We need a reception robot for lobbies: a wheeled figure in a long gown, with a head that turns and two arms that gesture. It greets visitors, talks, points and leads the way. The buyer is an integrator who fits it to one customer's building at a time, loads their own speech software, and wants the battery, fuses and plugs within reach without stripping the body. We'd build about 60 a year. It's a middle-priced product: it has to look finished, but it isn't a showpiece.

The first site has smooth floors with magnetic guide tape already down, 1:12 ramps, open stairs and access gates with a clear width of 600 mm. The robot should be about 1.4 m tall and under 50 kg, and lead at 0.5 m/s or more on the level. It must stop by itself before a stair edge. A shift is six hours on a charge, at 55 W on average, and their chargers are for 24 V packs. The air goes from dry winter heating to muggy summers. People will touch it: each hand has to take a chance push of 30 N downward, and may hold a 0.1 kg leaflet. I'd like it to stand a push of a fifth of its weight at shoulder height, from any side, with its wheels blocked. It needs an emergency stop to ISO 13850, and staff must be able to wheel it away with a flat battery.

We have a general small-series shop for machining, sheet metal, welding, printing, painting and assembly. Outside firms do castings, extrusions, plastic mouldings of most kinds, plating and circuit boards.

**Design reasoning**

**1. What the lobby asks in numbers**

I reckon with 40 kg, or 392 N.
- Ramp: 392 / 12 = 33 N, plus about 8 N of rolling drag.
- Push at the shoulder, 1,100 mm up: a fifth of 392 N is 78 N.
- Hand: 30 N down at up to 0.48 m from the shoulder is 14 N m.
- Energy: 55 W × 6 h = 330 Wh.

**2. Standing up and turning on the spot**

Two driven wheels on the middle axis let it turn in place. With one castor ahead of them and one behind, the tipping line would pass only 127 mm from the middle: 392 × 127 / 1,100 = 45 N. Four castors at the corners do better. They are omni wheels, which need no room to swing, so the rear pair stands at the hem, 197 mm behind the axle.

Standing 78 N needs support 220 mm out on every side. I have 215 mm at the treads and 197 mm at the rear. Ballast doesn't help, as the required push grows with the weight. I keep the body 522 mm wide, which leaves 39 mm on each side in the gate for steering, and I keep the tail short. The push target pays for that, which can't stay: 40 kg could fall on a visitor.

**3. Keeping the tyres on the floor**

At the foot of a 1:12 ramp, rigid drive wheels between the castors would hang 158 × 197 / 355 / 12 = 7.3 mm clear. So each gearmotor sits on a hinged plate, 148 mm from hinge to tyre, that drops 4 degrees, or 10.3 mm. Two springs and the drive's own weight press each tyre down with about 77 N on the level and 49 N at the ramp's foot. Even there, a grip of 0.5 gives 49 N against the 41 N needed.

Each wheel needs 41 × 0.1 / 2 = 2 N m. A 60 W motor with a 50:1 gearbox gives 7 N m after losses. At 60 rpm a 200 mm wheel runs at 0.63 m/s.

**4. Stopping before the stairs**

Spring-applied brakes close whenever motor power is off. The tyres hold 2 × 77 × 0.5 = 77 N, so the robot slows at 1.9 m/s². From 0.63 m/s that takes 104 mm, plus 13 mm for a 20 ms delay. I allow 130 mm, which still covers a robot of 44 kg (125 mm). Four laser sensors look out under the hem and see an edge about 140 mm before a wheel reaches it. On a smoother floor that isn't enough, so the controller keeps to 0.5 m/s on the level and to 0.3 m/s on slopes.

A yellow knob at the back pulls both brakes open by cable and locks, so it works without current.

**5. Arms that give way**

A stiff shoulder would need a gearbox for 14 N m. Arm and leaflet ask only about 2.1 N m, so I use a 42 mm stepper with a 27:1 planetary gearbox, 3 N m rated and 5 N m peak, behind a coupling that slips at 5 N m. A downward push of 6 to 10 N at full reach makes the arm give way, and a steel stop pin limits how far it goes. The home switch reads the arm's side of the coupling, so the angle is found again. Two 6002 bearings, 30 mm apart, carry the push and the arm's own 10 N: 40 × 48.5 / 30 = 65 N at the outer one.

The elbow is set by hand. Disc springs press two nylon faces with 660 N: 660 × 2 × 0.012 m × 0.25 = 4 N m, against about 1 N m from forearm and leaflet. A harder push goes into the elbow's stop.

**6. A head with wires through its neck**

A motor in line with the neck would block the cables. A hollow 20 mm shaft with a 12 mm bore passes two leads, and a stepper beside it drives 4:1 through a toothed belt. The head turns about a vertical axis, so the drive only has to accelerate it: about 0.05 N m for a 2 kg head reaching 60 degrees/s in 0.2 s, against 1 N m rated.

**7. A nylon gown that swells**

At 60 a year, injection tools for shells this size don't pay. A thermoformed gown, narrow at the waist, would need halves and a seam. I have gown and base rotationally moulded in PA6, 4 mm thick, conditioned to room moisture and then routed.

Standing on the base, the gown would rise 7.9 mm at the shoulders for 1 % of swelling (788 mm of nylon between the base shell's seats and the shoulders), where its holes have 0.25 mm of play. So it hangs on the shoulders, and its foot slides 24 mm deep in the base's ledge against a foam ring.

The chest board's plugs and fuse would lie shut in under the head and neck surround. A 90 mm port in the gown's back, with a bonded ring and a snap-in cap, opens onto them.

**8. The frame inside**

A 4 mm steel chassis plate carries everything. A 40 × 40 × 2 mm column stands on it, braced at the deck, 312 mm up. A 78 N push at the shoulder gives 61 N m there, under 30 MPa at the drilled section. The battery, 24 V and 15 Ah, lies low at the rear and slides out through the hatch.

**Making it**
- Plates, deck and brackets: laser-cut and, where needed, folded with inside radii of one thickness; clinch nuts where a spanner can't reach.
- Column: sawn tube with welded foot and cap. Posts and hinge bars: sawn square bar. Chest cheeks: milled.
- Shafts, housings, hubs and spacers: turned. Both bearing seats of each housing are bored in one chucking.
- Arms, hands, shoulder cups, arch liners, port ring and snap-in caps: sintered PA12, with the hands split off to fit the printer. Head shells and trim: printed resin, painted except for the blue light guides and oval.
- Bought: gearmotors with brakes, steppers, couplings, bearings, castors, wheels, battery, sensors, computer, switches.

**Cables**

The loom climbs inside the column through rubber grommets. The head's two leads twist over a long free length in shaft and column. No wire enters the arms.

**Assembly**
1. Castors, floor sensors, column and sprung drives go on the chassis plate.
2. Battery tray, posts, deck and electronics follow; test the stop circuit here from a bench supply, with a spare button, as the robot's own comes with the gown.
3. The base shell drops into saddles on the deck and is screwed to sliding angles.
4. The gown is lowered onto a block.
5. The chest, with neck and shoulder drives, is bolted in from above. Then come the bearing housings and the cups that carry the gown.
6. Collar lining, neck surround, arms and head; last the battery, the hatch and the port's cap.

For service of the deck, the base shell lifts 400 mm up the gown once the hatch is off, the sonars are unplugged, the arms are raised and its four screws are out.

**Check against the brief**
- Gate, 600 mm: met, 522 mm over the wheel arches, 542 mm once the tyres stand further out.
- Height: met, 1,402 mm.
- Under 50 kg: about 40 kg by estimate, perhaps 44 kg fully fitted; to be weighed.
- 0.5 m/s: met by calculation, 0.63 m/s, limited to 0.5 m/s for the stairs.
- 1:12 ramps: enough torque on paper, but grip at the ramp's foot is thin, 49 N against 41 N, or 45 N at 44 kg; to be tested.
- Guide tape: sensor fitted; tracking through the gate to be tested.
- Stair edge: met on paper straight ahead, to be tested on the real floor; **missed** in a turn on the spot. From 0.63 m/s, 130 mm against 140 mm would be tight, and at a grip of 0.4 it would need 141 mm, so the controller keeps to 0.5 m/s on the level: 0.5² / (2 × 1.54) + 0.01 = 0.09 m. Down a ramp, 44 kg leaves the brakes 2 × 77 × 0.4 − 36 = 26 N, too little for 0.4 m/s, so there it keeps to 0.3 m/s: 0.3² × 44 / (2 × 26) + 0.006 = 0.08 m. After such a stop, staff must wheel the robot back. The rear has no floor sensor, so the robot never reverses: the base board refuses it. A turn on the spot can also swing a rear castor over an edge beside it, the more so once the castors stand further out: each rear corner must get a floor sensor that stops the turn, at a place to be worked out with the castors'.
- Six hours, 24 V: 360 Wh / 55 W = 6.5 h with a new pack; to be tested as it ages. Once it has lost 30 / 360 = 8 % of its capacity the shift is **missed**, so a larger pack must go in. Their chargers fit only if they give a lithium pack's 29.4 V, stay under the 5 A charging fuse and get a plug for the three-pin socket: the buyer has to tell us.
- 30 N on a hand: the arm gives way at its coupling; to be tested. The leaflet is within both joints' holding torque.
- Push of a fifth of its weight: **missed**. At 40 kg that is 78 N, and it overturns at about 64 N backward, 66 N across a corner and 75 N sideways; forward it stands about 94 N, once the toe lands. The rear castors must go 220 − 64 × 1,100 / 392 = 40 mm further back, all four castors nearly as far out as the tyres, for the corners' sake, and each tyre 220 − 75 × 1,100 / 392 = 10 mm out, with the floor sensors and the base shell moved out to match. That only just reaches 78 N, so it has to be proved by pushing the finished robot. It costs room in the gate, and grip at the ramp's foot, which stronger springs must win back.
- Emergency stop: at 950 mm on the back, within ISO 13850's height range. The white gown alone would leave the button without its yellow background, so a yellow plate, 60 mm across, lies behind the 40 mm head. The circuit is to be tested; that it reaches performance level c, the standard's minimum, isn't shown and has to be calculated. The risk assessment must settle whether people in front can reach a button on the back; if not, a second one goes on the front.
- Flat battery: about 25 N should wheel it on the level; to be tested. On a ramp **missed**: it pulls with 33 N, so with the knob locked the robot would roll off; a lever that brakes when let go must replace it, at a height to be worked out.
- Humidity: 1 % swelling is allowed for, and 0.5 % shrinking in dry winters, which draws the gown's foot about 4 mm out of its 24 mm; to be tested.
- Access: met through the hatch for the battery and the deck's fuses; to be tested for the deck's foremost plugs, which lie over 300 mm in; met on paper for the chest board, whose plugs and own fuse lie at most 127 − 32 = 95 mm inside the port in the gown's back. How far the port weakens the gown has to be tested. A shoulder motor or new belt needs the chest lifted out.
- Talking: two microphones, two 5 W speakers and a computer with 2 GB are fitted. Whether the buyer's speech software runs on it is still to be asked. The speakers face backward; if a trial shows that visitors in front don't hear them, they must move.
- Middle price: not costed; parts and hours have to be priced before release, against a limit from the buyer.

Two more weak spots: without power the arms sink slowly, as the shoulders have no brake, at 8 degrees/s at most with the motors' windings shorted; and like plugs can still be swapped, so each lead and its socket must get the same label.

The model that follows doesn't yet have the wider stance with its stronger springs, the rear floor sensors, the larger pack, the labels or the lever that brakes when let go. I hold its release until all of them are in.

design.py (build123d, millimetres) builds the pieces and their assembly, and ends with product, the parts list, where each made piece names the folder of its shop programs. Its other words: bodies: what moves as one, the first standing still; joins: how the copies of a body hold; joints: a tree, each at 0 in the pose drawn; holds_by: the pair that keeps a setting, or hand, or load; stops: copies that meet at the end of a range; couples: gears, screws, belts and cables; rolls: how it runs on the floor; springs: their two ends; cables: drawn only; order: each copy with the way it comes from, and how far; show: about six seconds of the product at work; along: threaded on before the wire is fixed; yearly: how many are made in a year; spec: the ratings, loads, sizes and flows of such a product; drives: what moves each axis; tools: tool points with their payload. Part 1 of 4:

FILE: design.py
"""Reception robot: two driven wheels, a turning head, two driven shoulders and two friction elbows. It faces -y; its left is +x."""

import functools
import math
from bisect import bisect

from build123d import *


# ---------------------------------------------------------------- skeleton
AXLE_Z, TRACK, WHEEL_D = 100, 400, 200
SHOULDER_Z, UPPER_ARM, ARM_X = 1100, 218, 185
UPPER_ANGLE, FORE_ANGLE = 28, 90
NECK_Y, EAR_Z = -28, 1272
ELBOW_Y = -UPPER_ARM * math.sin(math.radians(UPPER_ANGLE))
ELBOW_Z = SHOULDER_Z - UPPER_ARM * math.cos(math.radians(UPPER_ANGLE))

# ---------------------------------------------------------------- base shell and gown
SHELL_WALL = 4
HEM_Z, HEM_R, HEM_LIP, LEDGE_Z, LEDGE_R = 20, 7, 2, 530, 12
HEM_RELIEF, HEM_RELIEF_ANGLES = 4, (18, 22)  # under the toe's corners the lip is cut back, so the floor sensors' beams pass it by 7.8
# height, half width, front, back, fullness in front, fullness behind
BASE_ROWS = [(0, 240, 246, 250, 2.6, 3.2), (100, 248, 260, 256, 2.8, 3.4), (200, 253, 266, 258, 3.3, 3.5), (312, 254, 265, 258, 3.5, 3.5),
             (400, 250, 261, 255, 3.7, 3.4), (470, 241, 255, 250, 3.7, 3.2), (530, 230, 249, 244, 3.6, 3.1)]
BACK_Y = 242  # the flat back
TOE_REACH, TOE_Z, TOE_HALF = 324, 84, 92
TOE_TOP, TOE_UNDER, TOE_SIDE, TOE_TUMBLE = 38, 17, 47, 0.15  # slopes of its facets
PANEL_ROWS = [(0, 110, 6), (170, 116, 6), (312, 136, 5), (400, 150, 3), (480, 160, 0), (530, 160, 0)]  # height, half width, depth of the sunk front panel
ARCH_R, ARCH_Z, ARCH_RIM, ARCH_X, ARCH_EDGE = 75, 57, 13, 261, 7
REVEAL, LINER_W, LINER_FOOT = 20, 9, 29  # the depth of the arch's white reveal, and the liner that gives it
SONAR_Z, SONAR_D, SONAR_X = 312, 17, (-203, -105, 0, 105, 203)
SHELL_SCREW_Y, SHELL_SCREW_HOLE = 138, 9
# Both mouldings are conditioned to room moisture before they are routed. The gown hangs on the shoulders, and its straight foot slides in the ledge:
# the 788 of nylon between deck and shoulders may swell by 1 % or shrink by 0.5 % without closing a gap
GOWN_FOOT, GOWN_KNEE, GOWN_LIP, LEDGE_GAP = 506, 534, 22, 1.5
GASKET_T, GASKET_W, GASKET_SQUEEZE = 8, 6, 2  # the foam ring under the ledge that steadies the foot
HATCH_W, HATCH_H, HATCH_R, HATCH_Z, HATCH_LAP = 180, 350, 20, 240, 28  # the opening, and how far the hatch laps it
STOP_Z, STOP_HOLE = 950, 22.5  # on the gown's back, within the 600 to 1,700 of ISO 13850
STOP_PLATE = (60, 2)  # the yellow plate behind the button: diameter, height over the gown's face
PORT_Z, PORT_BORE, PORT_D, PORT_RIM = 1105, 90, 96, (108, 2)  # the port behind the chest board: its ring's bore and outside, and its rim's diameter and height over the gown's face
GOWN_ROWS = [(530, 159, 187, 180, 3.8, 3.8), (612, 137, 164, 146, 3.7, 3.4), (692, 114, 142, 114, 3.4, 3.0), (760, 98, 125, 91, 3.0, 2.8),
             (820, 91, 117, 83, 2.8, 2.6), (886, 94, 121, 86, 2.6, 2.5), (957, 108, 133, 96, 2.5, 2.5), (1020, 125, 147, 110, 2.45, 2.5),
             (1100, 146, 153, 127, 2.2, 2.6), (1180, 160, 152, 142, 1.9, 2.7), (1280, 168, 152, 156, 1.9, 2.7)]
PLACKET_ROWS = [(GOWN_FOOT, 0), (780, 0), (900, 2), (1000, 7), (1100, 8), (1280, 8)]  # height, depth of the channel between the lapels
PLACKET_HALF = 25
RIM_Z, RIM_SLOPE, RIM_R, RIM_W = 1172, 28, 7, 15  # the collar's rim: its height over the shoulder axis, slope, edge radius and width
SKIRT_R, ARM_HOLE_D = 6, 79.5
CUP_RIM = [(45, 1.1), (41, 1.6), (38.5, 2.6)]  # the blend where a shoulder leaves the gown: radius, height over the gown's face
CUP_D, CUP_BORE, CUP_X, CUP_WALL, CUP_HUB = 79, 75, 128, 3, 14  # the cup behind it, which carries the gown on the shoulder's housing
CUP_TONGUE, CUP_SCREW_X, CUP_SET = (110, 18), 117, 2  # its tongue's end and width; it slides to suit the gown's width
LAPEL_HALF, LAPEL_Y, LAPEL_Z = 22, (-170, -110), 1082  # the notch between the lapels
LINING_Z, LINING_SLOPE, LINING_FOOT, LINING_PLAY = 1118, 20, (16, 23), 0.15  # the lower edge of the collar's lining, its depths under the gown's face and its glue gap
DECK_ARC, TRIM_WALL = [(-150, 1084), (-20, 1139), (170, 1171)], 3  # the neck surround's deck, front to back
STEM_PROFILE, STEM_TOP = [(54, 1176), (54, 1164), (60, 1147), (71, 1130), (95, 1096)], 1176  # radius, height
STEM_BLEND, SURROUND_GAP = 16, 1.5  # at the nape, where the deck is highest, the blend ends under the turning head's rim
SURROUND_ANGLES = (45, 135, 270)  # its screws
PENDANT_W, PENDANT_Z, PENDANT_TIP, PENDANT_Y, PENDANT_EDGE, OVAL_W, OVAL_H = 38, 1062, 1017, -157, 3, 28, 33

# ---------------------------------------------------------------- head
HEAD_WALL = 2.5
HEAD_PROFILE = [(56, 1172), (72, 1178), (89, 1199), (101, 1235), (105, 1275), (103, 1307), (89, 1348), (63, 1381), (34, 1397), (0, 1402)]  # radius, height
HEAD_SEAM_Y = 42  # behind the neck axis
VISOR_OUTLINE = [(0, 1309), (14, 1312), (34, 1319), (54, 1321), (69, 1313), (76, 1292), (76, 1266), (69, 1242), (52, 1230), (26, 1226), (0, 1225)]
VISOR_LIP = [(9, -0.8), (6, 0.4), (3, 1.2), (1, 1), (-0.6, -0.2)]  # the rolled lip round the visor: how far outside the window, and how far over the face
EYE_ARC, EYE_W = [(11, 1256), (21, 1277), (36, 1286), (51, 1277), (60, 1257)], 8
EAR_D, EAR_ROOT_D, EAR_X, EAR_CAP_D = 52, 66, 118, 48
MIC_D, MIC_X, MIC_Z = 16, 44, 1384
CAMERA_Z, CAMERA_HOLE = 1243, 7
BRACKET_Y, BRACKET_SCREWS = -52, [(x, z) for x in (-30, 30) for z in (1212, 1335)]
HEAD_SCREWS = [(side * x, z) for side in (-1, 1) for x, z in ((84, 1256), (50, 1347))]
EYE_BOARD_Y = -62  # the back of the eye board
CAP_GRIP, CAP_BORE, SHOULDER_CAP_BORE, BARB = 8.5, 36, 60, 0.7  # depth and bores of the seats that the blue caps snap into, and their catch
PRINT_PLAY, INSERT_HOLE, INSERT_DEPTH = 0.3, 4.1, 8  # glue gap round printed pieces, and the holes of the bonded M3 inserts

# ---------------------------------------------------------------- arms
ARM_WALL = 2.5
SHOULDER_D, SHOULDER_IN, SHOULDER_OUT, SHOULDER_BLEND = 72, -51, 41, 8  # the barrel and its ends, from the arm's middle plane
ELBOW_D, ELBOW_HALF, KNUCKLE_HALF, ELBOW_GAP = 57, 35, 25.5, 1
# along the limb, inner side, outer side, back or underside, front or top, fullness
UPPER_ROWS = [(0, -32, 32, -30, 29, 3), (45, -31, 32, -33, 27, 3), (90, -28, 31, -37, 25, 3), (140, -25, 28, -33, 23, 3), (185, -24, 24, -25, 22, 3), (218, -23, 23, -21, 21, 3)]
FORE_ROWS = [(0, -31, 31, -23, 23, 4), (40, -31, 30, -24, 23, 4), (90, -32, 25, -23, 23, 3.6), (150, -35, 17, -20, 20, 3.2), (205, -38, 10, -17, 16, 3)]
WRIST, WRIST_GRIP = 205, 15  # the hand is a piece of its own, to fit the printer
PALM_ROWS = [(205, -38, 10, -17, 16, 3), (220, -46, 12, -18, 14, 3), (240, -57, 12, -20, 12, 3.2), (265, -64, 8, -21, 10, 3.6), (290, -67, 4, -20, 9, 4)]
FINGERS = [(-58, -63, 326), (-41, -46, 337), (-23, -29, 340), (-5, -12, 335)]  # across at the root and at the tip, reach from the elbow
FINGER_D, FINGER_ROOT, FINGER_DROP = 24, 262, -6
THUMB_FROM, THUMB_TO, THUMB_D = (228, -4, -2), (298, 26, 2), 24
SPAR_T, SPAR_W, FORE_SPAR_W, FORE_SPAR_L, FORE_ROOT, SPAR_PLAY = 6, 34, 22, 170, (30, 26), 0.5
# The elbow's clutch: 660 N on two nylon faces at a radius of 12 hold about 4 N m; forearm, hand and payload ask 1 N m.
FRICTION_T, FRICTION_D, FRICTION_HUB, PRESSURE_T = 2, 32, 14, 4
ELBOW_PIN_D, ELBOW_PIN_FLATS, ELBOW_PIN_SHANK, ELBOW_PIN_L, ELBOW_PIN_HEAD, KEYED_PLAY = 10, 7, 19, 31, (15, 6), 0.2
DISC_T, DISC_H = 0.7, 0.775  # DIN 2093 A 12.5: 1 high when free
FORE_SPAR_Y = -FRICTION_T - SPAR_T
UPPER_SCREWS, FORE_SCREWS = (-25, 25), (80, 140)  # where the shells are screwed to the spars
# The hands turn inward, so the elbow's stop keeps it bent: however it is set, the hand clears the gown by 9 at the end of the shoulder's range.
ELBOW_RANGE, ELBOW_STOP_R, ELBOW_MOUTH = (FORE_ANGLE - UPPER_ANGLE, 90), 21.5, 23.5  # its bend, where its stop faces begin, and the forearm's relief

# ---------------------------------------------------------------- catalogue sizes of castors, suspension pivots and main switch, all
CASTOR_D = 50  # omni wheel's diameter
CASTOR_W = 28  # its width, over two rows of rollers
CASTOR_ROLLER = (13, 21)  # a roller's diameter and length
CASTOR_H = 70  # total height, floor to plate top
CASTOR_PL = 40  # plate length
CASTOR_PW = 62  # plate width
CASTOR_HX = 48  # bolt holes apart, across
CASTOR_HY = 26  # bolt holes apart, along
CASTOR_HOLE = 6.4  # bolt hole
CASTOR_AXLE = 6  # axle bolt
CASTOR_T = 2  # sheet thickness of plate and fork

PIVOT_D = 8  # shoulder diameter, h8
PIVOT_L = 10  # shoulder length, +0.25 / 0
PIVOT_M = 6  # thread, major diameter
PIVOT_PITCH = 1  # thread pitch
PIVOT_B = 11  # thread length below the shoulder, neck included
PIVOT_NECK = 4.58  # neck diameter between thread and shoulder
PIVOT_NECKW = 2.6  # neck length, without thread
PIVOT_RELIEF = 2  # grinding relief under the head, where the shoulder doesn't guide
PIVOT_HEAD = 13  # head diameter
PIVOT_K = 5.5  # head height
PIVOT_HEX = 4  # hexagon socket, across flats
PIVOT_SOCKET = 3.3  # socket depth

BUSH_BORE = 8  # shaft diameter
BUSH_OD = 10  # housing bore
BUSH_L = 5.5  # length in all, flange included
BUSH_FLANGE = 15  # flange diameter
BUSH_T = 1  # flange thickness
BUSH_CH = 0.8  # length of the lead-in outside

ROCKER_L = 32  # rim length, in front of the panel
ROCKER_W = 25  # rim width
ROCKER_RIM = 2.2  # rim thickness
ROCKER_CUT_L = 30.2  # cut-out length
ROCKER_CUT_W = 22.2  # cut-out width
ROCKER_PANEL_MIN = 0.8  # thinnest panel
ROCKER_PANEL_MAX = 3  # thickest panel
ROCKER_DEPTH = 17  # body depth behind the panel's front, without the tabs
ROCKER_TILT = 8  # tilt of the rocker to either side
ROCKER_TAB_W = 6.3  # width of the push-on tabs
ROCKER_TAB_L = 9  # length of the tabs
ROCKER_TABS = [[0, -5.5], [0, 5.5], [10, -5.5], [10, 5.5]]  # tabs' places, x and y

# ---------------------------------------------------------------- chassis, all
PLATE_T, SHEET_T = 4, 3
EDGE_BREAK = 0.3  # x 45 degrees, on the cut edges of the hatch and of the chassis plate's level faces
CHASSIS_Z = 38
CHASSIS_TOP = CHASSIS_Z + PLATE_T
# The plate steps up at both ends onto four castors, which hold the body level. They are omni wheels: they don't trail inward, and need no room to swing,
# so the rear pair stands at the hem. To the sides the robot stands on its drive wheels, which meet their upper stops after 1.5.
# With its wheels blocked it overturns at 64 N on the shoulder backward, 66 N across a corner, 75 N sideways and 94 N forward. The base has no room for a wider stance.
CHASSIS_HALF, CHASSIS_FRONT, CHASSIS_REAR, CHASSIS_CORNER = 150, -184, 226, (100, 219)
STEP_Y, SHELF_TOP, KEY_HOLE = 110, CASTOR_H + PLATE_T, 8
CASTOR_X, CASTOR_YS = 115, (-158, 197)
# Four floor sensors look out under the hem, from tabs of the plate: the toe's pair 145 ahead of the front castors and in line with them,
# the side pair 140 ahead of the drive wheels and outside their treads. So on the way ahead an edge is seen 140 before any wheel reaches it, at whatever angle it is met, and the robot stops in 130. In a turn on the spot nothing guards the rear castors yet.
FLOOR_TABS = [(54, -197, 30, 50), (CHASSIS_HALF, -140, 90, 30)]  # the middle of a tab's root, its bearing from straight ahead, and the beam's angle from plumb
FLOOR_SENSOR, FLOOR_SENSOR_PROUD, FLOOR_TAB_W, FLOOR_TAB_HOLE = (18, 45), 16, 36, 22
GUIDE_SENSOR, GUIDE_Y, GUIDE_SCREW_X = (88, 18, 45), -150, 32  # follows a magnetic tape on the floor
CLINCH = {4: (5.4, 7.9, 2), 6: (8.7, 11, 4)}  # self-clinching nuts: hole, body, height
BAR = 20  # square bar of the posts and the hinge bars
# A wheel falls by 148 x tan 4 = 10.3, where the foot of a 1:12 ramp asks 7.3, and rises by 1.5. Over a crest or a sill the robot rides on the drive wheels.
HINGE_X, HINGE_Z, HINGE_HALF, HINGE_SCREW_Y, SWING_DROOP, SWING_BUMP = 52, CHASSIS_TOP + BAR / 2, 71, 40, 4, 0.6
HINGE_PLAY = 0.5
M3_THREAD, M4_THREAD, M5_THREAD, PIVOT_THREAD, POST_THREAD = 8, 10, 14, 14, 20  # lengths of blind threads
# The tyre's middle lies 25 from the gearbox's face, inside its shaft's length, with 77 N, and 220 N on a crest; with a shaft of 15 such a gearbox bears 450 N.
SWING_Z, GEARBOX_X, GEARBOX_Z, GEARBOX_PCD, GEARBOX_PILOT = 66, 175, 115, 94, 34  # 80 mm gearbox, shaft 15 below its middle
MOTOR_L, MOTOR_SOCKET = 123, 65  # from the gearbox's face to the motor's end and to its socket
# Each motor carries a spring-applied brake. A cable pulls its release lever toward a lug on the motor, so the suspension's movement doesn't work it.
BRAKE_D, BRAKE_L, LEVER_AT, LEVER_L, LUG_AT, LUG_T = 46, 25, 136, 60, 112, 3
RELEASE_STROKE, RELEASE_DEPTH, RELEASE_ROD, RELEASE_TAIL, RELEASE_WIRE_X = 10, 45, 8, 25, 2.5  # the push-mode knob in the hatch
# Two springs of 5.6 N/mm and the drive's own weight press a tyre down with 77 N on the level, and with 49 N at a ramp's foot.
SPRING_X, SPRING_Y, SPRING_WIRE, SPRING_D, SPRING_COILS, SPRING_FREE, SPRING_FITTED = 138, 56, 2, 20, 5, 39, 31
SPRING_DROOP, SPRING_BUMP = 6.6, 1  # the swing plate's travel to the posts' shoulders and to the caps
HUB_X, HUB_L, HUB_D, HUB_FLANGE, HUB_FLANGE_D, HUB_PCD, WHEEL_SHAFT, WHEEL_KEY, WHEEL_W, TREAD_EDGE = 180, 28, 28, (6, 14), 60, 44, 15, 5, 40, 5
WHEEL_KEYWAY, WHEEL_KEY_L, KEY_SUNK, HUB_WASHER_D, HUB_WASHER_T, SHAFT_COLLAR = WHEEL_SHAFT / 2 + 2.3, 25, 3, 22, 3, 20  # DIN 6885
POSTS = [(x, y) for x in (-CASTOR_X, CASTOR_X) for y in (-129, 129)]
DECK_Z, DECK_FRONT, DECK_BACK = 290, -165, 185
DECK_TOP = DECK_Z + SHEET_T
DECK_WAYS = [(-150, -20), (150, -20)]
DECK_GROMMET, COLUMN_GROMMET = (12, 8, 16), (25, 19, 31)  # hole, bore, flange
# The battery lies low, on the plate's rear step, between foam pads under an upturned tray, and slides out through the hatch.
BATTERY, BATTERY_Y, BATTERY_PLAY, BATTERY_PLUG = (130, 180, 70), 130, 0.5, 16
PAD, PAD_T, PAD_ROOM, PAD_YS = (84, 30), 8, 6, (140, 195)
TRAY_Z = SHELF_TOP + BATTERY[2] + PAD_ROOM
TRAY_T, TRAY_FRONT, TRAY_SCREW_X, TRAY_SCREW_YS, TRAY_FOOT = 2, 118, 77, (134, 166), 7
GATE_W, GATE_H, GATE_LIP, GATE_SCREW_X = 90, 38, 22, 30
GATE_Y = BATTERY_Y + BATTERY[1] / 2 + PAD_ROOM
# The base shell's four spacers drop into saddles on the deck, which seat it. Each screw then draws a loose angle up to its spacer,
# and the angles are locked through the ledge's opening; they slide 4 each way, where the moulding strays by 2.5.
SPACER_D, SPACER_L, SPACER_DEPTH, SADDLE_AT, SADDLE_PLAY, SADDLE_MOUTH, DECK_TAB_W = 20, 50, SHELL_WALL + 0.2, 40, 0.5, 38, 50
ANGLE_W, ANGLE_L, ANGLE_SCREW, ANGLE_SET = 24, 34, 21, 4
INSERT_W, INSERT_T = 24, 6
# units on the deck: length, width, height, and where their copies stand
UNITS = {"Wheel driver": (86, 60, 28, [(85, -80), (-85, -80)]), "Computer": (116, 76, 30, [(-100, 62)]), "Converter": (46, 36, 22, [(-92, 158)]),
         "Fuse block": (40, 36, 30, [(-22, 158)]), "Terminal block": (56, 22, 18, [(8, 122)]), "Contactor": (36, 36, 42, [(8, 62)]), "Amplifier": (50, 36, 18, [(80, 158)]),
         "Motor relay": (36, 24, 36, [(88, -20), (-88, -20)]), "Charge diode": (30, 24, 16, [(-62, 120)]), "Tilt sensor": (30, 24, 10, [(-65, -142)])}
BOARD_T = 1.6
BASE_BOARD, BASE_BOARD_AT, BASE_STANDOFF = (136, 84), (121, 62), 10
HATCH_T, SPEAKERS, SPEAKER_PITCH, VENTS = 2, [(-45, 125), (45, 125)], 53, (30, 42, 54)
GRILLE_HOLE, GRILLE_PITCH, VENT = 5, 8.5, (130, 4)
SWITCH_AT, RELEASE_AT, SOCKET_AT = [(x, -15) for x in (-60, 0, 60)]
SOCKET_NOSE, SOCKET_CAP_H = (2.5, 9), 9  # the charge socket's outer thread, and the cap that screws onto it

# ---------------------------------------------------------------- column and chest, all
COLUMN_W, COLUMN_WALL, FOOT_T, CAP_T = 40, 2, 8, 6
FOOT_SCREWS = [(x, NECK_Y + y) for x in (-16, 16) for y in (-42, 42)]
BRACE_X, SLEEVE_D, SLEEVE_L, LOOM_IN_Z, LOOM_OUT_Z = 10, 10, 40, 400, 960
CHEST_Z = 1036
CHEST_TOP = CHEST_Z + PLATE_T
CAP_SCREWS = [(x, y) for x in (-58, 58) for y in (-52, 32)]
CHEEK_X, CHEEK_T, CHEEK_W, CHEEK_TOP, CHEEK_LOW_Y, CHEEK_HIGH_Y = 87, 10, 76, 1123, 25, 32
CHEEK_RECESS_D, CHEEK_WEB = 41, 5
PLANET_PILOT, PLANET_PCD, PLANET_SHAFT, PLANET_KEY = 22, 28, 8, 3  # 36 mm planetary gearbox on a NEMA 17 stepper
SHOULDER_BEARING, NECK_BEARING = (15, 32, 9), (20, 42, 12)  # 6002 and 6004
SHOULDER_CLIPS, NECK_CLIPS = ((14.3, 1, 1.1), (33.7, 1.2, 1.3)), ((19, 1.2, 1.3), (44.5, 1.75, 1.85))  # DIN 471 and 472: groove, ring, groove width
# along the shoulder's axis, from the gearbox's face
HOUSING_D, HOUSING_FLANGE_D, HOUSING_FLANGE, HOUSING_END, HOUSING_SCREW_R = 52, 72, 18, 88, 30
SHOULDER_SEATS, SENSOR_AT, HOUSING_ROOM = (45, 75), 34, (36, 42)
# The coupling takes up the offset between gearbox and shaft, and slips at the gearbox's 5 N m: a hand that is pushed gives way, down to the stop pin.
# The head of the screw in its outer hub is the home switch's mark, so the arm's angle is found again after a slip.
COUPLING, COUPLING_D, COUPLING_HUB_D, FLAG_SCREW_L = (9, 28, 41), 32, 22, 6  # its inner end, its hub's root, its outer end
SHAFT_START, STUB_D, STUB_KEY, STUB_KEY_AT = 27, 12, (4, 12, 2.5), 34.5  # DIN 6885: width, length, depth in the shaft
SHAFT_FLANGE, SHAFT_FLANGE_D, SPAR_SCREW_R = (90, ARM_X - CHEEK_X), 52, 13
SHOULDER_RANGE, SHOULDER_HOME, OVERRUN, STOP_R = (-20, 90), 45, 2, 21  # from hanging; the stops lie OVERRUN beyond the range
PIN_D, FLAG_D, PIN_PRESS, RING_PLAY = 5, 4, 0.03, 0.02  # dowel pins are pressed in; inner rings slide on between shoulder and circlip, so a shaft draws out again
HOUSING_FLAT, PIN_DEPTH, STOP_SLOT = HOUSING_D / 2 + 0.5, 13, PIN_D + 1
NECK_FOOT = CHEEK_TOP + PLATE_T
NECK_HOUSING_D, NECK_HOUSING_TOP, NECK_SPIGOT, NECK_SCREW_R, NECK_SEATS = 66, STEM_TOP - TRIM_WALL, 44, 28, (1130, 1156)
NECK_SHAFT_Z, NECK_BORE, NECK_FLANGE, NECK_FLANGE_D, HEAD_SCREW_R = 1045, 12, (1175, 1183), 44, 16
NECK_RANGE, NECK_OVERRUN, FLAG_Z, FLAG_R, NECK_PIN_DEPTH, BUFFER_D, LEAD_D, LEAD_X = 60, 5, 1050, 30, 16, 8, 4, 2.4
BELT_PITCH, BELT_W, BELT_TEETH, BELT_Z, BELT_SPAN, PINION_TEETH, PULLEY_TEETH = 3, 9, 100, 1061, 86.96, 16, 64  # HTD 3M
BELT_SLIDE = (-5, 2)  # the motor's travel: the belt goes over the pinion's flange from 4.3 forward on
NEMA_W, NEMA_PITCH, NEMA_PILOT = 42.3, 31, 22  # NEMA 17
CHEST_BOARD, CHEST_BOARD_AT, CHEST_STANDOFF = (100, 66), (0, 65), 40
EYE_BOARD, EYE_BOARD_Z, EYE_BOARD_HOLES = (132, 58), 1277, [(x, y) for x in (-34, 34) for y in (-17, 23)]
SENSOR_D, SENSOR_PITCH, SENSOR_L, SENSOR_GAP = 5, 0.5, 25, 0.5  # M5 x 0.5 inductive switch


# ================================================================ sculpted surfaces
def tan(degrees):
    return math.tan(math.radians(degrees))


def polar(r, degrees):
    return r * math.cos(math.radians(degrees)), r * math.sin(math.radians(degrees))


def between(rows, at):
    """A table's row at any station, on a smooth curve through its rows."""
    k = min(max(bisect([row[0] for row in rows], at) - 1, 0), len(rows) - 2)
    before, a, b, after = rows[max(k - 1, 0)], rows[k], rows[k + 1], rows[min(k + 2, len(rows) - 1)]
    h = b[0] - a[0]
    t = (at - a[0]) / h
    return [(1 + 2 * t) * (1 - t) ** 2 * a[i] + t * t * (3 - 2 * t) * b[i]
            + h * t * (1 - t) * ((1 - t) * (b[i] - before[i]) / (b[0] - before[0]) - t * (after[i] - a[i]) / (after[0] - a[0])) for i in range(1, len(a))]


def oval(angle, half, depth, fullness):
    """Radius of a section that is an ellipse at fullness 2 and squarer above; the angle counts from the front."""
    return (abs(math.sin(angle) / half) ** fullness + abs(math.cos(angle) / depth) ** fullness) ** (-1 / fullness)


def blend(radii, soft):
    """The largest of the radii (the smallest, if soft is negative), with the crease between them rounded."""
    lead = max(radii) if soft > 0 else min(radii)
    return lead + soft * math.log(sum(math.exp((r - lead) / soft) for r in radii))


def ease(v):
    """A smooth step from 0 at v = -1 to 1 at v = 1."""
    v = min(max(v, -1), 1)
    return 0.5 + v * (3 - v * v) / 4


def base_radius(angle, z):
    half, front, back, full_front, full_back = between(BASE_ROWS, z)
    across, ahead = abs(math.sin(angle)), math.cos(angle)
    if ahead <= 0:
        return blend([oval(angle, half, back, full_back), BACK_Y / max(-ahead, 0.1)], -1.5)
    r = oval(angle, half, front, full_front)
    if ahead < 0.3:
        return r
    panel, depth = between(PANEL_ROWS, z)
    top = (TOE_REACH - (z - TOE_Z) * tan(TOE_TOP)) / ahead
    under = (TOE_REACH + (z - TOE_Z) * tan(TOE_UNDER)) / ahead
    side = (TOE_REACH + TOE_HALF * tan(TOE_SIDE) - math.hypot(z - TOE_Z, 15) * TOE_TUMBLE) / (ahead + across * tan(TOE_SIDE))
    toe = blend([top, under, side, half / max(across, 0.1) - 40], -3)
    return blend([r - depth * ease((panel - r * across) / 14), toe], 3 + 7 * ease((r * across - 170) / 40))


def lapel_radius(angle, z):
    """The gown without its placket."""
    half, front, back, full_front, full_back = between(GOWN_ROWS, blend([z, GOWN_KNEE], 2))
    return oval(angle, half, front, full_front) if math.cos(angle) > 0 else oval(angle, half, back, full_back)


def gown_radius(angle, z):
    r = lapel_radius(angle, z)
    return r - between(PLACKET_ROWS, z)[0] * ease((PLACKET_HALF - r * abs(math.sin(angle))) / 9) * (math.cos(angle) > 0)


def skin_point(radius, angle, z, depth=0):
    """A point that lies depth under a shell's outer face, and the outward normal there."""
    def at(a, h):
        return Vector(math.sin(a), -math.cos(a), 0) * radius(a, h) + Vector(0, 0, h)
    normal = (at(angle + 0.002, z) - at(angle - 0.002, z)).cross(at(angle, z + 0.5) - at(angle, z - 0.5)).normalized()
    return at(angle, z) - normal * depth, normal


def skin_plane(radius, z, reached, low=-90, high=90):
    """The plane that touches a shell at height z, at the first angle from low to high whose point has reached its place."""
    for _ in range(30):
        middle = (low + high) / 2
        point, normal = skin_point(radius, math.radians(middle), z)
        low, high = (low, middle) if reached(point) else (middle, high)
    return Plane(point, x_dir=Vector(0, 0, 1).cross(normal), z_dir=normal)


def edge_height(radius, angle, end, r):
    """The height at which an edge round of r, toward the end plane, leaves a shell's side."""
    z = end.origin.Z
    for _ in range(20):
        z -= (end.to_local_coords(skin_point(radius, angle, z, r)[0]).Z + r) / end.z_dir.Z
    return z


def all_round(half):
    """The angles of one side, in degrees from the front, and those of the other side."""
    return [math.radians(a) for a in half + [360 - a for a in half[-2:0:-1]]]


def ring(points, angles):
    """A closed curve through one point for each angle, with its seam at the back."""
    k = len(points) // 2
    turns = [a - math.pi for a in angles[k:]] + [a + math.pi for a in angles[:k + 1]]
    return Wire([Edge.make_spline(points[k:] + points[:k], periodic=True, parameters=turns)])


def hull(radius, angles, stations, floor, floor_r, top, top_r, wall=0):
    """A closed body between two end planes, lofted through sections, with both edges rounded; with wall, the room inside it."""
    def edge_round(end, r):
        heights = [edge_height(radius, a, end, r) for a in angles]
        centres = [skin_point(radius, a, z, r) for a, z in zip(angles, heights)]
        return heights, [ring([c + (n * (1 - t / 6) + end.z_dir * (t / 6)).normalized() * (r - wall) for c, n in centres], angles) for t in range(7)]
    (lows, under), (highs, over) = edge_round(floor, floor_r), edge_round(top, top_r)
    side = [ring([skin_point(radius, a, low + (high - low) * s, wall)[0] for a, low, high in zip(angles, lows, highs)], angles) for s in stations]
    faces = [face for rings in (under, side, over) for face in Shell.make_loft(rings).faces()]
    return Solid(Shell([*faces, Face(under[-1]), Face(over[-1])])).fix()


BASE_ANGLES = all_round([0, 4, 8, 11, *range(13, 37, 2), 38, 41, 45, 50, 56, 63, 71, 80, 90, 100, 110, 119, 127, 133, *range(138, 159, 4), 164, 172, 180])
BASE_STATIONS = [k / 50 for k in range(18)] + [0.365, 0.4, 0.44, 0.49, 0.55, 0.62, 0.7, 0.78, 0.86, 0.93, 1]
GOWN_ANGLES = all_round([0, 3, *range(5, 20, 2), 22, 26, 31, 37, 44, 52, 61, 70, 80, *range(90, 181, 10)])
GOWN_STATIONS = [k / 125 for k in range(7)] + [0.06, 0.075, 0.1] + [k / 22 for k in range(3, 23)]
RIM_PLANE = Plane((0, 0, RIM_Z), x_dir=(1, 0, 0), z_dir=(0, -tan(RIM_SLOPE), 1))


def floor_plane(z):
    return Plane((0, 0, z), x_dir=(1, 0, 0), z_dir=(0, 0, -1))


def end_outline(radius, angles, end, r, inset):
    """Points in an end plane that follow its rounded edge, inset further in than where the round ends."""
    centres = [skin_point(radius, a, edge_height(radius, a, end, r), r) for a in angles]
    return [c + end.z_dir * r - (n - end.z_dir * n.dot(end.z_dir)).normalized() * inset for c, n in centres]


@functools.cache
def barrel(wall=0):
    return hull(base_radius, BASE_ANGLES, BASE_STATIONS, floor_plane(HEM_Z), HEM_R, Plane.XY.offset(LEDGE_Z), LEDGE_R, wall)


@functools.cache
def gown_body(wall=0):
    return hull(gown_radius, GOWN_ANGLES, GOWN_STATIONS, floor_plane(GOWN_FOOT), SKIRT_R, RIM_PLANE, RIM_R, wall)


def limb_section(x, y0, y1, z0, z1, fullness):
    angles = [k * math.pi / 10 for k in range(20)]
    radii = [oval(a, 1, 1, fullness) for a in angles]
    points = [Vector(x, (y0 + y1 + (y1 - y0) * r * math.sin(a)) / 2, (z0 + z1 - (z1 - z0) * r * math.cos(a)) / 2) for a, r in zip(angles, radii)]
    return Wire([Edge.make_spline(points, periodic=True, parameters=angles + [2 * math.pi])])


def limb(rows, start, end, wall=0):
    """A smooth solid along x through rows; with wall, the room inside it."""
    stations = [start + (end - start) * k / 9 for k in range(10)]
    sections = [(x, *between(rows, x)) for x in stations]
    return Solid.make_loft([limb_section(x, y0 + wall, y1 - wall, z0 + wall, z1 - wall, n) for x, y0, y1, z0, z1, n in sections])


def rod(d, start, end):
    start, end = Vector(start), Vector(end)
    return Solid.make_cylinder(d / 2, (end - start).length, Plane(start, z_dir=end - start))


def block(x0, x1, y0, y1, z0, z1):
    return Solid.make_box(x1 - x0, y1 - y0, z1 - z0, Plane((x0, y0, z0)))


def grid(x, y):
    """The corners of a rectangle about the origin."""
    return [(i * x / 2, j * y / 2) for i in (-1, 1) for j in (-1, 1)]


def spokes(r, first=0):
    return [polar(r, first + 90 * k) for k in range(4)]


def shifted(points, x, y):
    return [(x + u, y + v) for u, v in points]


def board_holes(size):
    return grid(size[0] - 10, size[1] - 10)


def holes(d, points):
    """Cuts round holes in the open sketch."""
    with Locations(*points):
        Circle(d / 2, mode=Mode.SUBTRACT)


def turned(profile):
    """A body of revolution about z, from (diameter, z) corners."""
    with BuildPart() as body:
        with BuildSketch(Plane.XZ):
            Polygon(*[(d / 2, z) for d, z in profile], align=None)
        revolve(axis=Axis.Z)
    return body.part


def bent_strip(t, *points):
    """The section of a sheet bent along a centre line, with inside radii of one thickness."""
    line = Wire.make_polygon(points, close=False)
    line = line.fillet_2d(1.5 * t, [v for v in line.vertices() if any((Vector(v) - Vector(p)).length < 1e-6 for p in points[1:-1])])
    a, b = (line.offset_2d(t / 2, side=side, closed=False) for side in (Side.LEFT, Side.RIGHT))
    ends = [Edge.make_line(a @ k, min((b @ 0, b @ 1), key=lambda p: (p - a @ k).length)) for k in (0, 1)]
    return Face(Wire([Edge.make_line(*[[round(v, 7) for v in e @ k] for k in (0, 1)]) if e.geom_type == GeomType.LINE else e for e in [*a.edges(), *b.edges(), *ends]]))


def flange(origin, outward, width, height, t, up=1):
    """A tab bent square from a sheet's edge. origin: the middle of that edge, at half the thickness; height: from there."""
    plane = Plane(origin, x_dir=outward, z_dir=Vector(outward).cross(Vector(0, 0, up)))
    with BuildPart() as tab:
        with BuildSketch(plane):
            add(bent_strip(t, (-1, 0), (1.5 * t, 0), (1.5 * t, height)))
        extrude(amount=width / 2, both=True)
        fillet(tab.edges().group_by(Axis((0, 0, 0), (0, 0, up)))[-1].sort_by(SortBy.LENGTH)[:2], 5)
    return tab.part


# ================================================================ shells of the body
def arch_pad(wall=0):
    """The raised rim round a wheel arch, on the left side; its flanks slope away into the barrel."""
    r, foot, depth = ARCH_R + ARCH_RIM - wall * tan(22.5), HEM_Z + 1.5 + wall, 42 - 2 * wall
    with BuildPart() as pad:
        for x, grown in ((ARCH_X - wall, 0), (ARCH_X - wall - depth, depth)):
            with BuildSketch(Plane.YZ.offset(x)):
                add(arch_outline(r + grown * 0.9, foot))
        loft(ruled=True)
        fillet(pad.edges().filter_by(lambda e: e.center().X > ARCH_X - 5 or e.center().Z < foot + 1 and e.center().X > ARCH_X - 30), ARCH_EDGE - wall)
    return pad.part


def arch_outline(r, foot):
    with BuildSketch() as outline:
        with BuildLine():
            Polyline((-r, ARCH_Z), (-r, foot), (r, foot), (r, ARCH_Z))
            ThreePointArc((r, ARCH_Z), (0, ARCH_Z + r), (-r, ARCH_Z))
        make_face()
    return outline.sketch


@functools.cache
def base_body(wall=0):
    pad = arch_pad(wall)
    return barrel(wall).fuse(pad, pad.mirror(Plane.YZ))


def arcs_through(points):
    """A closed outline of arcs, each through three of the points, as the router cuts it."""
    flat = [(round(p.X, 2), round(p.Y, 2)) for p in points]
    return Face(Wire([Edge.make_three_point_arc(flat[k], flat[k + 1], flat[(k + 2) % len(flat)]) for k in range(0, len(flat), 2)]))


HEM_ANGLES = all_round([0, 8, 15, *HEM_RELIEF_ANGLES, 30, 38, 48, 60, 75, 90, 105, 120, 133, 145, 162, 180])
FOOT_ANGLES = all_round([0, 9, 17, 24, 30, 35, 40, 45, 51, 58, 65, 77, 90, 103, 115, 122, 128, 134, 139, 144, 150, 156, 163, 171, 180])
RIM_ANGLES = all_round([0, 22, 34, 45, 56, 67, 78, 90, 102, 115, 128, 141, 154, 167, 180])


def hem_opening(relief=HEM_RELIEF):
    lip, cut_back = (end_outline(base_radius, HEM_ANGLES, floor_plane(HEM_Z), HEM_R, inset) for inset in (HEM_LIP, HEM_LIP - relief))
    bearings = [round(math.degrees(min(a, 2 * math.pi - a))) for a in HEM_ANGLES]
    return arcs_through([cut if bearing in HEM_RELIEF_ANGLES else full for bearing, full, cut in zip(bearings, lip, cut_back)])


def foot_outline(grow):
    """Follows the gown's straight foot, grow outside it."""
    return arcs_through([skin_point(lapel_radius, a, LEDGE_Z - GASKET_T, -grow)[0] for a in FOOT_ANGLES])


def rim_outline(inset=0):
    return end_outline(lapel_radius, RIM_ANGLES, RIM_PLANE, RIM_R, RIM_W - RIM_R + inset)


def sonar_planes():
    return [skin_plane(base_radius, SONAR_Z, lambda p: p.X > x) for x in SONAR_X]


def shell_screw_planes():
    """Level axes through the side wall, square to it in plan."""
    left = [skin_plane(base_radius, SONAR_Z, lambda p: p.Y > y, 0, 180) for y in (-SHELL_SCREW_Y, SHELL_SCREW_Y)]
    return [Plane((side * p.origin.X, p.origin.Y, SONAR_Z), x_dir=(0, 0, 1), z_dir=(side * p.z_dir.X, p.z_dir.Y, 0)) for side in (1, -1) for p in left]


STOP_PLANE = Plane(skin_point(gown_radius, math.pi, STOP_Z)[0], x_dir=(1, 0, 0), z_dir=skin_point(gown_radius, math.pi, STOP_Z)[1])
PORT_PLANE = Plane(skin_point(gown_radius, math.pi, PORT_Z)[0], x_dir=(1, 0, 0), z_dir=skin_point(gown_radius, math.pi, PORT_Z)[1])
HATCH_SCREWS = [(x * (HATCH_W + HATCH_LAP) / 2, HATCH_Z + z * (HATCH_H / 2 - HATCH_LAP)) for x in (-1, 1) for z in (-1, 0, 1)]


def make_base_shell():
    with BuildPart() as shell:
        add(base_body())
        add(base_body(SHELL_WALL), mode=Mode.SUBTRACT)
        with BuildSketch(Plane.XY.offset(HEM_Z - 1)):
            add(hem_opening())
        extrude(amount=SHELL_WALL + 3, mode=Mode.SUBTRACT)
        with BuildSketch(Plane.YZ):
            add(arch_outline(ARCH_R, 0))
        extrude(amount=ARCH_X + 5, both=True, mode=Mode.SUBTRACT)
        with BuildSketch(Plane.XY.offset(LEDGE_Z + 1)):  # takes the gown's foot
            add(foot_outline(LEDGE_GAP))
        extrude(amount=-SHELL_WALL - 2, mode=Mode.SUBTRACT)
        with BuildSketch(Plane.XZ.offset(-BACK_Y - 2)):  # hatch opening
            with Locations((0, HATCH_Z)):
                RectangleRounded(HATCH_W, HATCH_H, HATCH_R)
            with Locations(*HATCH_SCREWS):
                Circle(2.75)
        extrude(amount=12, mode=Mode.SUBTRACT)
        ports = [(SONAR_D, p) for p in sonar_planes()] + [(SHELL_SCREW_HOLE, p) for p in shell_screw_planes()]
        add([rod(d, p.offset(3).origin, p.offset(-10).origin) for d, p in ports], mode=Mode.SUBTRACT)
    return shell.part


def make_gown():
    with BuildPart() as gown:
        add(gown_body())
        add(gown_body(SHELL_WALL), mode=Mode.SUBTRACT)
        add(rim_prism().split(RIM_PLANE.offset(-SHELL_WALL - 1), keep=Keep.TOP), mode=Mode.SUBTRACT)
        add(block(-LAPEL_HALF, LAPEL_HALF, *LAPEL_Y, LAPEL_Z, RIM_Z), mode=Mode.SUBTRACT)
        add(rod(ARM_HOLE_D, (-180, 0, SHOULDER_Z), (180, 0, SHOULDER_Z)), mode=Mode.SUBTRACT)
        add(rod(STOP_HOLE, STOP_PLANE.offset(3).origin, STOP_PLANE.offset(-10).origin), mode=Mode.SUBTRACT)
        add(rod(PORT_D + 0.6, PORT_PLANE.offset(3).origin, PORT_PLANE.offset(-12).origin), mode=Mode.SUBTRACT)
        with BuildSketch(Plane.XY.offset(GOWN_FOOT - 1)):  # a lip of its floor stiffens the foot
            add(foot_outline(-GOWN_LIP))
        extrude(amount=SHELL_WALL + 2, mode=Mode.SUBTRACT)
    return gown.part


def gown_disc(plane, d, proud):
    """A disc on the gown's back, flat outside and shaped to the gown behind."""
    with BuildPart() as disc:
        add(rod(d, plane.offset(-8).origin, plane.offset(proud).origin))
        add(gown_body().moved(Pos(0, 0.1, 0)), mode=Mode.SUBTRACT)
    return disc.part


def make_stop_plate():
    with BuildPart() as plate:
        add(gown_disc(STOP_PLANE, *STOP_PLATE))
        add(rod(STOP_HOLE, STOP_PLANE.offset(-10).origin, STOP_PLANE.offset(5).origin), mode=Mode.SUBTRACT)
    return plate.part


def make_port_ring():  # bonded into the gown's back; its cap snaps in behind it
    with BuildPart() as port:
        add(gown_disc(PORT_PLANE, *PORT_RIM))
        add(rod(PORT_D, PORT_PLANE.offset(PORT_RIM[1] - CAP_GRIP).origin, PORT_PLANE.offset(1).origin))
        add(rod(PORT_BORE, PORT_PLANE.offset(-12).origin, PORT_PLANE.offset(5).origin), mode=Mode.SUBTRACT)
    return port.part


def make_arch_liner():  # the arch's reveal, bonded behind the wall, as the shell is moulded with one skin
    with BuildPart() as liner:
        with BuildSketch():
            add(arch_outline(ARCH_R + LINER_W, LINER_FOOT))
            add(arch_outline(ARCH_R, 0), mode=Mode.SUBTRACT)
        extrude(amount=SHELL_WALL - REVEAL)
    return liner.part


def make_skirt_gasket():
    with BuildPart() as gasket:
        with BuildSketch():
            add(foot_outline(GASKET_W))
            add(foot_outline(-GASKET_SQUEEZE), mode=Mode.SUBTRACT)
        extrude(amount=GASKET_T)
    return gasket.part


def round_shoulder(r, proud=None, x=None):
    """A ring about the left shoulder's axis: proud of the gown's face, or flat at x."""
    spots = shifted([polar(r, a) for a in range(0, 360, 15)], 0, SHOULDER_Z)
    points = [(x or skin_plane(gown_radius, z, lambda p: p.Y > y, 0, 180).origin.X + proud, y, z) for y, z in spots]
    return Wire([Edge.make_spline(points, periodic=True, parameters=list(range(len(points) + 1)))])


def make_left_shoulder_cup():
    bore, (end, width), top = HOUSING_D + PRINT_PLAY, CUP_TONGUE, SHOULDER_Z + HOUSING_D / 2 + CUP_WALL
    rim = [round_shoulder(r, proud) for r, proud in [(CUP_D / 2, 0.1), (CUP_RIM[0][0], 0.1), *CUP_RIM]]
    with BuildPart() as cup:
        add(Solid.make_loft([round_shoulder(CUP_D / 2, x=CUP_X), *rim, round_shoulder(CUP_BORE / 10, x=CUP_X + 30)], ruled=True))
        add(rod(CUP_BORE, (CUP_X + CUP_WALL, 0, SHOULDER_Z), (ARM_X + 1, 0, SHOULDER_Z)), mode=Mode.SUBTRACT)
        add(rod(bore + 2 * CUP_WALL, (CUP_X + 1, 0, SHOULDER_Z), (CUP_X + CUP_HUB, 0, SHOULDER_Z)))
        add(block(end, CUP_X + 1, -width / 2, width / 2, SHOULDER_Z, top))
        add(rod(bore, (end, 0, SHOULDER_Z), (ARM_X, 0, SHOULDER_Z)), mode=Mode.SUBTRACT)
        with BuildSketch(Plane((CUP_SCREW_X, 0, top))):
            SlotCenterToCenter(2 * CUP_SET, 4.5)
        extrude(amount=-2 * CUP_WALL, mode=Mode.SUBTRACT)
    return cup.part


def make_right_shoulder_cup():
    return mirror(make_left_shoulder_cup(), Plane.YZ)


def rim_prism(inset=0):
    """The opening that the router cuts in the gown's sloping top, drawn on up and down."""
    return Solid.extrude(Pos(0, 0, LAPEL_Z - 30) * arcs_through(rim_outline(inset)), (0, 0, 250))


def lining_ring(inset, drop):
    return ring([p - Vector(0, 0, drop) for p in rim_outline(inset)], RIM_ANGLES)


def lining_foot(depth):
    foot = Plane((0, 0, LINING_Z), x_dir=(1, 0, 0), z_dir=(0, -tan(LINING_SLOPE), 1))
    return ring(end_outline(lapel_radius, RIM_ANGLES, foot, 0, depth), RIM_ANGLES)


def lining_room(clearance=0):
    return Solid.make_loft([lining_ring(6 + clearance, 5), lining_foot(LINING_FOOT[1] + clearance)])


def make_collar_lining():  # the collar's inner face, bonded in, as the gown is moulded with one skin
    with BuildPart() as lining:
        add(Solid.make_loft([lining_ring(-0.6, 0), lining_ring(-0.6, 5), lining_foot(LINING_FOOT[0])], ruled=True))
        add(rim_prism(LINING_PLAY), mode=Mode.INTERSECT)
        add(Solid.make_loft([lining_ring(1.5, -0.3), lining_ring(4.5, 1.6), lining_ring(6, 5), lining_foot(LINING_FOOT[1]), lining_foot(LINING_FOOT[1]).moved(Pos(0, 0, -2))], ruled=True), mode=Mode.SUBTRACT)
        add(block(-LAPEL_HALF, LAPEL_HALF, -170, -90, LAPEL_Z - 30, RIM_Z), mode=Mode.SUBTRACT)
        add(rod(CUP_D + 2 * SURROUND_GAP, (-180, 0, SHOULDER_Z), (180, 0, SHOULDER_Z)), mode=Mode.SUBTRACT)
    return lining.part


def under_deck(drop):
    with BuildPart() as below:
        with BuildSketch(Plane.YZ):
            with BuildLine():
                arc = ThreePointArc(*[(y, z - drop) for y, z in DECK_ARC])
                Polyline(arc @ 1, (DECK_ARC[2][0], 1040), (DECK_ARC[0][0], 1040), arc @ 0)
            make_face()
        extrude(amount=170, both=True)
    return below.part


def stem(wall=0):
    points = [(r - wall * (1 + 0.12 * k), z - wall * (k == 0)) for k, (r, z) in enumerate(STEM_PROFILE)]
    with BuildPart() as body:
        with BuildSketch(Plane.XZ.offset(-NECK_Y)):
            with BuildLine():
                Spline(*points[1:], tangents=((0, -1), (0.6, -0.8)))
                Polyline(points[-1], (0, points[-1][1]), (0, points[0][1]), points[0], points[1])
            make_face()
        revolve(axis=Axis((0, NECK_Y, 0), (0, 0, 1)))
    return body.part

def make_neck_surround():
    with BuildPart() as surround:
        add([under_deck(0), stem()])
        fillet(surround.edges().filter_by(GeomType.BSPLINE).sort_by(SortBy.LENGTH)[-1], STEM_BLEND)
        tongue = block(SURROUND_GAP - LAPEL_HALF, LAPEL_HALF - SURROUND_GAP, -144, -95, LAPEL_Z + SURROUND_GAP, 1120)
        add(lining_room(SURROUND_GAP).fuse(tongue, rod(184, (0, NECK_Y, 1095), (0, NECK_Y, STEM_TOP + 1))), mode=Mode.INTERSECT)
        add(under_deck(TRIM_WALL), mode=Mode.SUBTRACT)
        add(stem(TRIM_WALL), mode=Mode.SUBTRACT)
        with BuildSketch(Plane((0, NECK_Y, STEM_TOP))):  # seat on the neck housing
            Circle(23)
            with Locations(*[polar(NECK_SCREW_R, a) for a in SURROUND_ANGLES]):
                Circle(1.7)
            with Locations((0, NECK_SCREW_R)):
                Circle(PIN_D / 2 + PRINT_PLAY)
        extrude(amount=-TRIM_WALL, mode=Mode.SUBTRACT)
    return surround.part


def make_pendant():
    with BuildPart() as pendant:
        with BuildSketch(Plane.XZ.offset(-PENDANT_Y)):
            with BuildLine():
                half = Spline((0, PENDANT_Z + 22), (PENDANT_W / 2, PENDANT_Z), (11, PENDANT_Z - 27), (0, PENDANT_TIP), tangents=((1, 0), (-0.6, -1)))
                mirror(half, Plane.YZ)
            make_face()
        extrude(amount=-25)
        fillet(pendant.edges().group_by(Axis.Y)[0], PENDANT_EDGE)
        add(gown_body().moved(Pos(0, -0.1, 0)), mode=Mode.SUBTRACT)
        with BuildSketch(Plane.XZ.offset(-PENDANT_Y)):
            with Locations((0, PENDANT_Z + 1)):
                Ellipse(OVAL_W / 2 + PRINT_PLAY, OVAL_H / 2 + PRINT_PLAY)
        extrude(amount=-1.5, mode=Mode.SUBTRACT)
    return pendant.part


def make_chest_oval():
    with BuildPart() as jewel:
        with BuildSketch():
            Ellipse(OVAL_W / 2, OVAL_H / 2)
        extrude(amount=3)
        fillet(jewel.edges().group_by(Axis.Z)[-1], 1.4)
    return jewel.part


# ================================================================ head, about the neck's axis
def head_line():
    return Edge.make_spline([(r, 0, z) for r, z in HEAD_PROFILE], tangents=[(1, 0, 0.15), (-1, 0, 0)], scale=False)


@functools.cache
def skull(depth=0):
    """The head's outer body, or the body that lies depth inside it."""
    outer = head_line()
    points = [outer @ (k / 16) + Vector(-(outer % (k / 16)).Z, 0, (outer % (k / 16)).X) * depth for k in range(17)]
    side = Edge.make_spline(points, tangents=[outer % 0, outer % 1], scale=False)
    centre = Vector(0, 0, points[0].Z)
    return Solid.revolve(Face(Wire([side, Edge.make_line(points[-1], centre), Edge.make_line(centre, points[0])])), 360, Axis.Z).rotate(Axis.Z, 90)


def visor_prism(grow):
    with BuildPart() as prism:
        with BuildSketch(Plane.XZ.offset(30)):
            with BuildLine():
                Spline(*VISOR_OUTLINE, *[(-x, z) for x, z in VISOR_OUTLINE[-2:0:-1]], periodic=True)
            make_face()
            if grow:
                offset(amount=grow)
        extrude(amount=90)
    return prism.part


def visor_lip():
    """A plug with the lip's section round its edge; the window is cut through it."""
    window = Edge.make_spline([*VISOR_OUTLINE, *[(-x, z) for x, z in VISOR_OUTLINE[-2:0:-1]]], periodic=True)
    side = [((head_line() @ (k / 30)).Z, (head_line() @ (k / 30)).X) for k in range(31)]

    def round_window(grow, proud=0, y=None):
        spots = [window @ (k / 40) + Vector(0, 0, grow).cross(window % (k / 40)) for k in range(40)]
        points = [(p.X, y or -math.sqrt((between(side, p.Y)[0] + proud) ** 2 - p.X ** 2), p.Y) for p in spots]
        return Wire([Edge.make_spline(points, periodic=True, parameters=list(range(41)))])
    rings = [round_window(*corner) for corner in VISOR_LIP]
    back, front = round_window(VISOR_LIP[0][0], y=-30), round_window(-3, y=-112)
    faces = [face for run in ([back, rings[0]], rings, [rings[-1], front]) for face in Shell.make_loft(run).faces()]
    return Solid(Shell([*faces, Face(back), Face(front)])).fix()


def eye_prism(grow):
    with BuildPart() as prism:
        with BuildSketch(Plane.XZ.offset(-EYE_BOARD_Y + 6)):
            with BuildLine():
                Spline(*EYE_ARC)
                offset(amount=EYE_W / 2 + grow)
            make_face()
        extrude(amount=50)
    return prism.part


def mic_planes():
    outer = head_line()
    t = min((k / 400 for k in range(401)), key=lambda t: abs((outer @ t).Z - MIC_Z))
    point, way = outer @ t, outer % t
    turn = math.degrees(math.acos(MIC_X / point.X))
    return [Rot(0, 0, a) * Plane(point, x_dir=way, z_dir=(way.Z, 0, -way.X)).location for a in (-turn, turn - 180)]


def neck_opening():
    return rod(2 * HEAD_PROFILE[0][0] + 0.2, (0, 0, HEAD_PROFILE[0][1] - 5), (0, 0, HEAD_PROFILE[0][1] + 10))


def make_face_shell():
    with BuildPart() as shell:
        add(skull())
        with BuildSketch(Plane.XZ):  # ear bosses
            with Locations((0, EAR_Z)):
                Polygon((90, 0), (EAR_X, 0), (EAR_X, EAR_D / 2 - 1.5), (EAR_X - 1.5, EAR_D / 2), (106, EAR_D / 2 + 2), (99, EAR_ROOT_D / 2 - 2), (90, EAR_ROOT_D / 2 + 4), align=None)
            mirror(about=Plane.YZ)
        revolve(axis=Axis((0, 0, EAR_Z), (1, 0, 0)))
        add(visor_lip())
        add(skull(HEAD_WALL), mode=Mode.SUBTRACT)
        posts = [rod(9, (x, BRACKET_Y, z), (x, -110, z)) for x, z in BRACKET_SCREWS]
        posts += [block(min(x, 2 * x) - 5, max(x, 2 * x) + 5, HEAD_SEAM_Y - 16, HEAD_SEAM_Y + 1, z - 5, z + 5) for x, z in HEAD_SCREWS]
        add([post & skull(1) for post in posts])
        add(block(-130, 130, HEAD_SEAM_Y, 130, 1150, 1420), mode=Mode.SUBTRACT)
        add([visor_prism(0), neck_opening()], mode=Mode.SUBTRACT)
        add(rod(CAP_BORE, (-130, 0, EAR_Z), (130, 0, EAR_Z)), mode=Mode.SUBTRACT)
        add(rod(CAP_BORE + 8, (CAP_GRIP - EAR_X, 0, EAR_Z), (EAR_X - CAP_GRIP, 0, EAR_Z)), mode=Mode.SUBTRACT)
        add([rod(MIC_D, (place * Pos(0, 0, 5)).position, (place * Pos(0, 0, -8)).position) for place in mic_planes()], mode=Mode.SUBTRACT)
        add([rod(INSERT_HOLE, (x, BRACKET_Y, z), (x, BRACKET_Y - INSERT_DEPTH, z)) for x, z in BRACKET_SCREWS], mode=Mode.SUBTRACT)
        add([rod(INSERT_HOLE, (x, HEAD_SEAM_Y, z), (x, HEAD_SEAM_Y - INSERT_DEPTH, z)) for x, z in HEAD_SCREWS], mode=Mode.SUBTRACT)
    return shell.part


def make_head_back():
    with BuildPart() as cover:
        add(skull())
        add(skull(HEAD_WALL), mode=Mode.SUBTRACT)
        add([rod(11, (x, HEAD_SEAM_Y - 1, z), (x, 110, z)) & skull(1) for x, z in HEAD_SCREWS])
        add(block(-130, 130, -130, HEAD_SEAM_Y, 1150, 1420), mode=Mode.SUBTRACT)
        add(neck_opening(), mode=Mode.SUBTRACT)
        add([rod(3.6, (x, HEAD_SEAM_Y - 1, z), (x, HEAD_SEAM_Y + 5, z)) for x, z in HEAD_SCREWS], mode=Mode.SUBTRACT)
        add([rod(7, (x, HEAD_SEAM_Y + 4, z), (x, 110, z)) for x, z in HEAD_SCREWS], mode=Mode.SUBTRACT)
    return cover.part


def make_visor():
    with BuildPart() as visor:
        add(skull(0.5) & visor_prism(-0.4))
        add(skull(HEAD_WALL + 0.1) & visor_prism(4))  # the flange that is bonded behind the window
        add(skull(HEAD_WALL + 1.6), mode=Mode.SUBTRACT)
        add([eye_prism(PRINT_PLAY), eye_prism(PRINT_PLAY).mirror(Plane.YZ)], mode=Mode.SUBTRACT)
        add(rod(CAMERA_HOLE, (0, -80, CAMERA_Z), (0, -120, CAMERA_Z)), mode=Mode.SUBTRACT)
    return visor.part


def light_guide(window, body):
    """From the LEDs to the visor's face."""
    with BuildPart() as eye:
        add((window & skull(0.1)) - skull(HEAD_WALL + 4))
        add(body & skull(HEAD_WALL + 1.7))  # its shoulder is bonded behind the visor
    return eye.part


def make_left_eye():
    return light_guide(eye_prism(0), eye_prism(1.5))


def make_right_eye():
    return light_guide(eye_prism(0).mirror(Plane.YZ), eye_prism(1.5).mirror(Plane.YZ))


def snap_cap(d, bore):
    """A shallow dome on z = 0, with six barbed fingers below it. The barbs' backs slope at 45 degrees, so a blade under the rim lifts it off."""
    r, crest, tip = bore / 2 - 0.15, bore / 2 + BARB, -CAP_GRIP - 3.5
    with BuildPart() as cap:
        with BuildSketch(Plane.XZ):
            with BuildLine():
                Polyline((0, 4), (0, 1.5), (r - 1.1, 1.5), (r - 1.1, tip), (r - 0.3, tip), (crest, -CAP_GRIP - BARB - 0.4), (crest, -CAP_GRIP - BARB),
                         (r, 0.15 - CAP_GRIP), (r, 0), (d / 2, 0), (d / 2, 1.2), (d / 2 - 1.5, 2.5))
                TangentArc((0, 4), (d / 2 - 1.5, 2.5), tangent=(1, 0))
            make_face()
        revolve(axis=Axis.Z)
        with BuildSketch():
            with PolarLocations(r, 6):
                Rectangle(10, 0.55 * r)
        extrude(amount=tip, mode=Mode.SUBTRACT)
    return cap.part


def make_ear_cap():
    return snap_cap(EAR_CAP_D, CAP_BORE)


def make_elbow_cap():
    return snap_cap(ELBOW_D - 2, CAP_BORE)


def make_shoulder_cap():
    return snap_cap(SHOULDER_D - 2, SHOULDER_CAP_BORE)


def make_port_cap():
    return snap_cap(PORT_RIM[0] - 2, PORT_BORE)


# ================================================================ arms: x along the limb, y outward on the left arm, z forward
def drum(d, x, y0, y1):
    return rod(d, (x, y0, 0), (x, y1, 0))
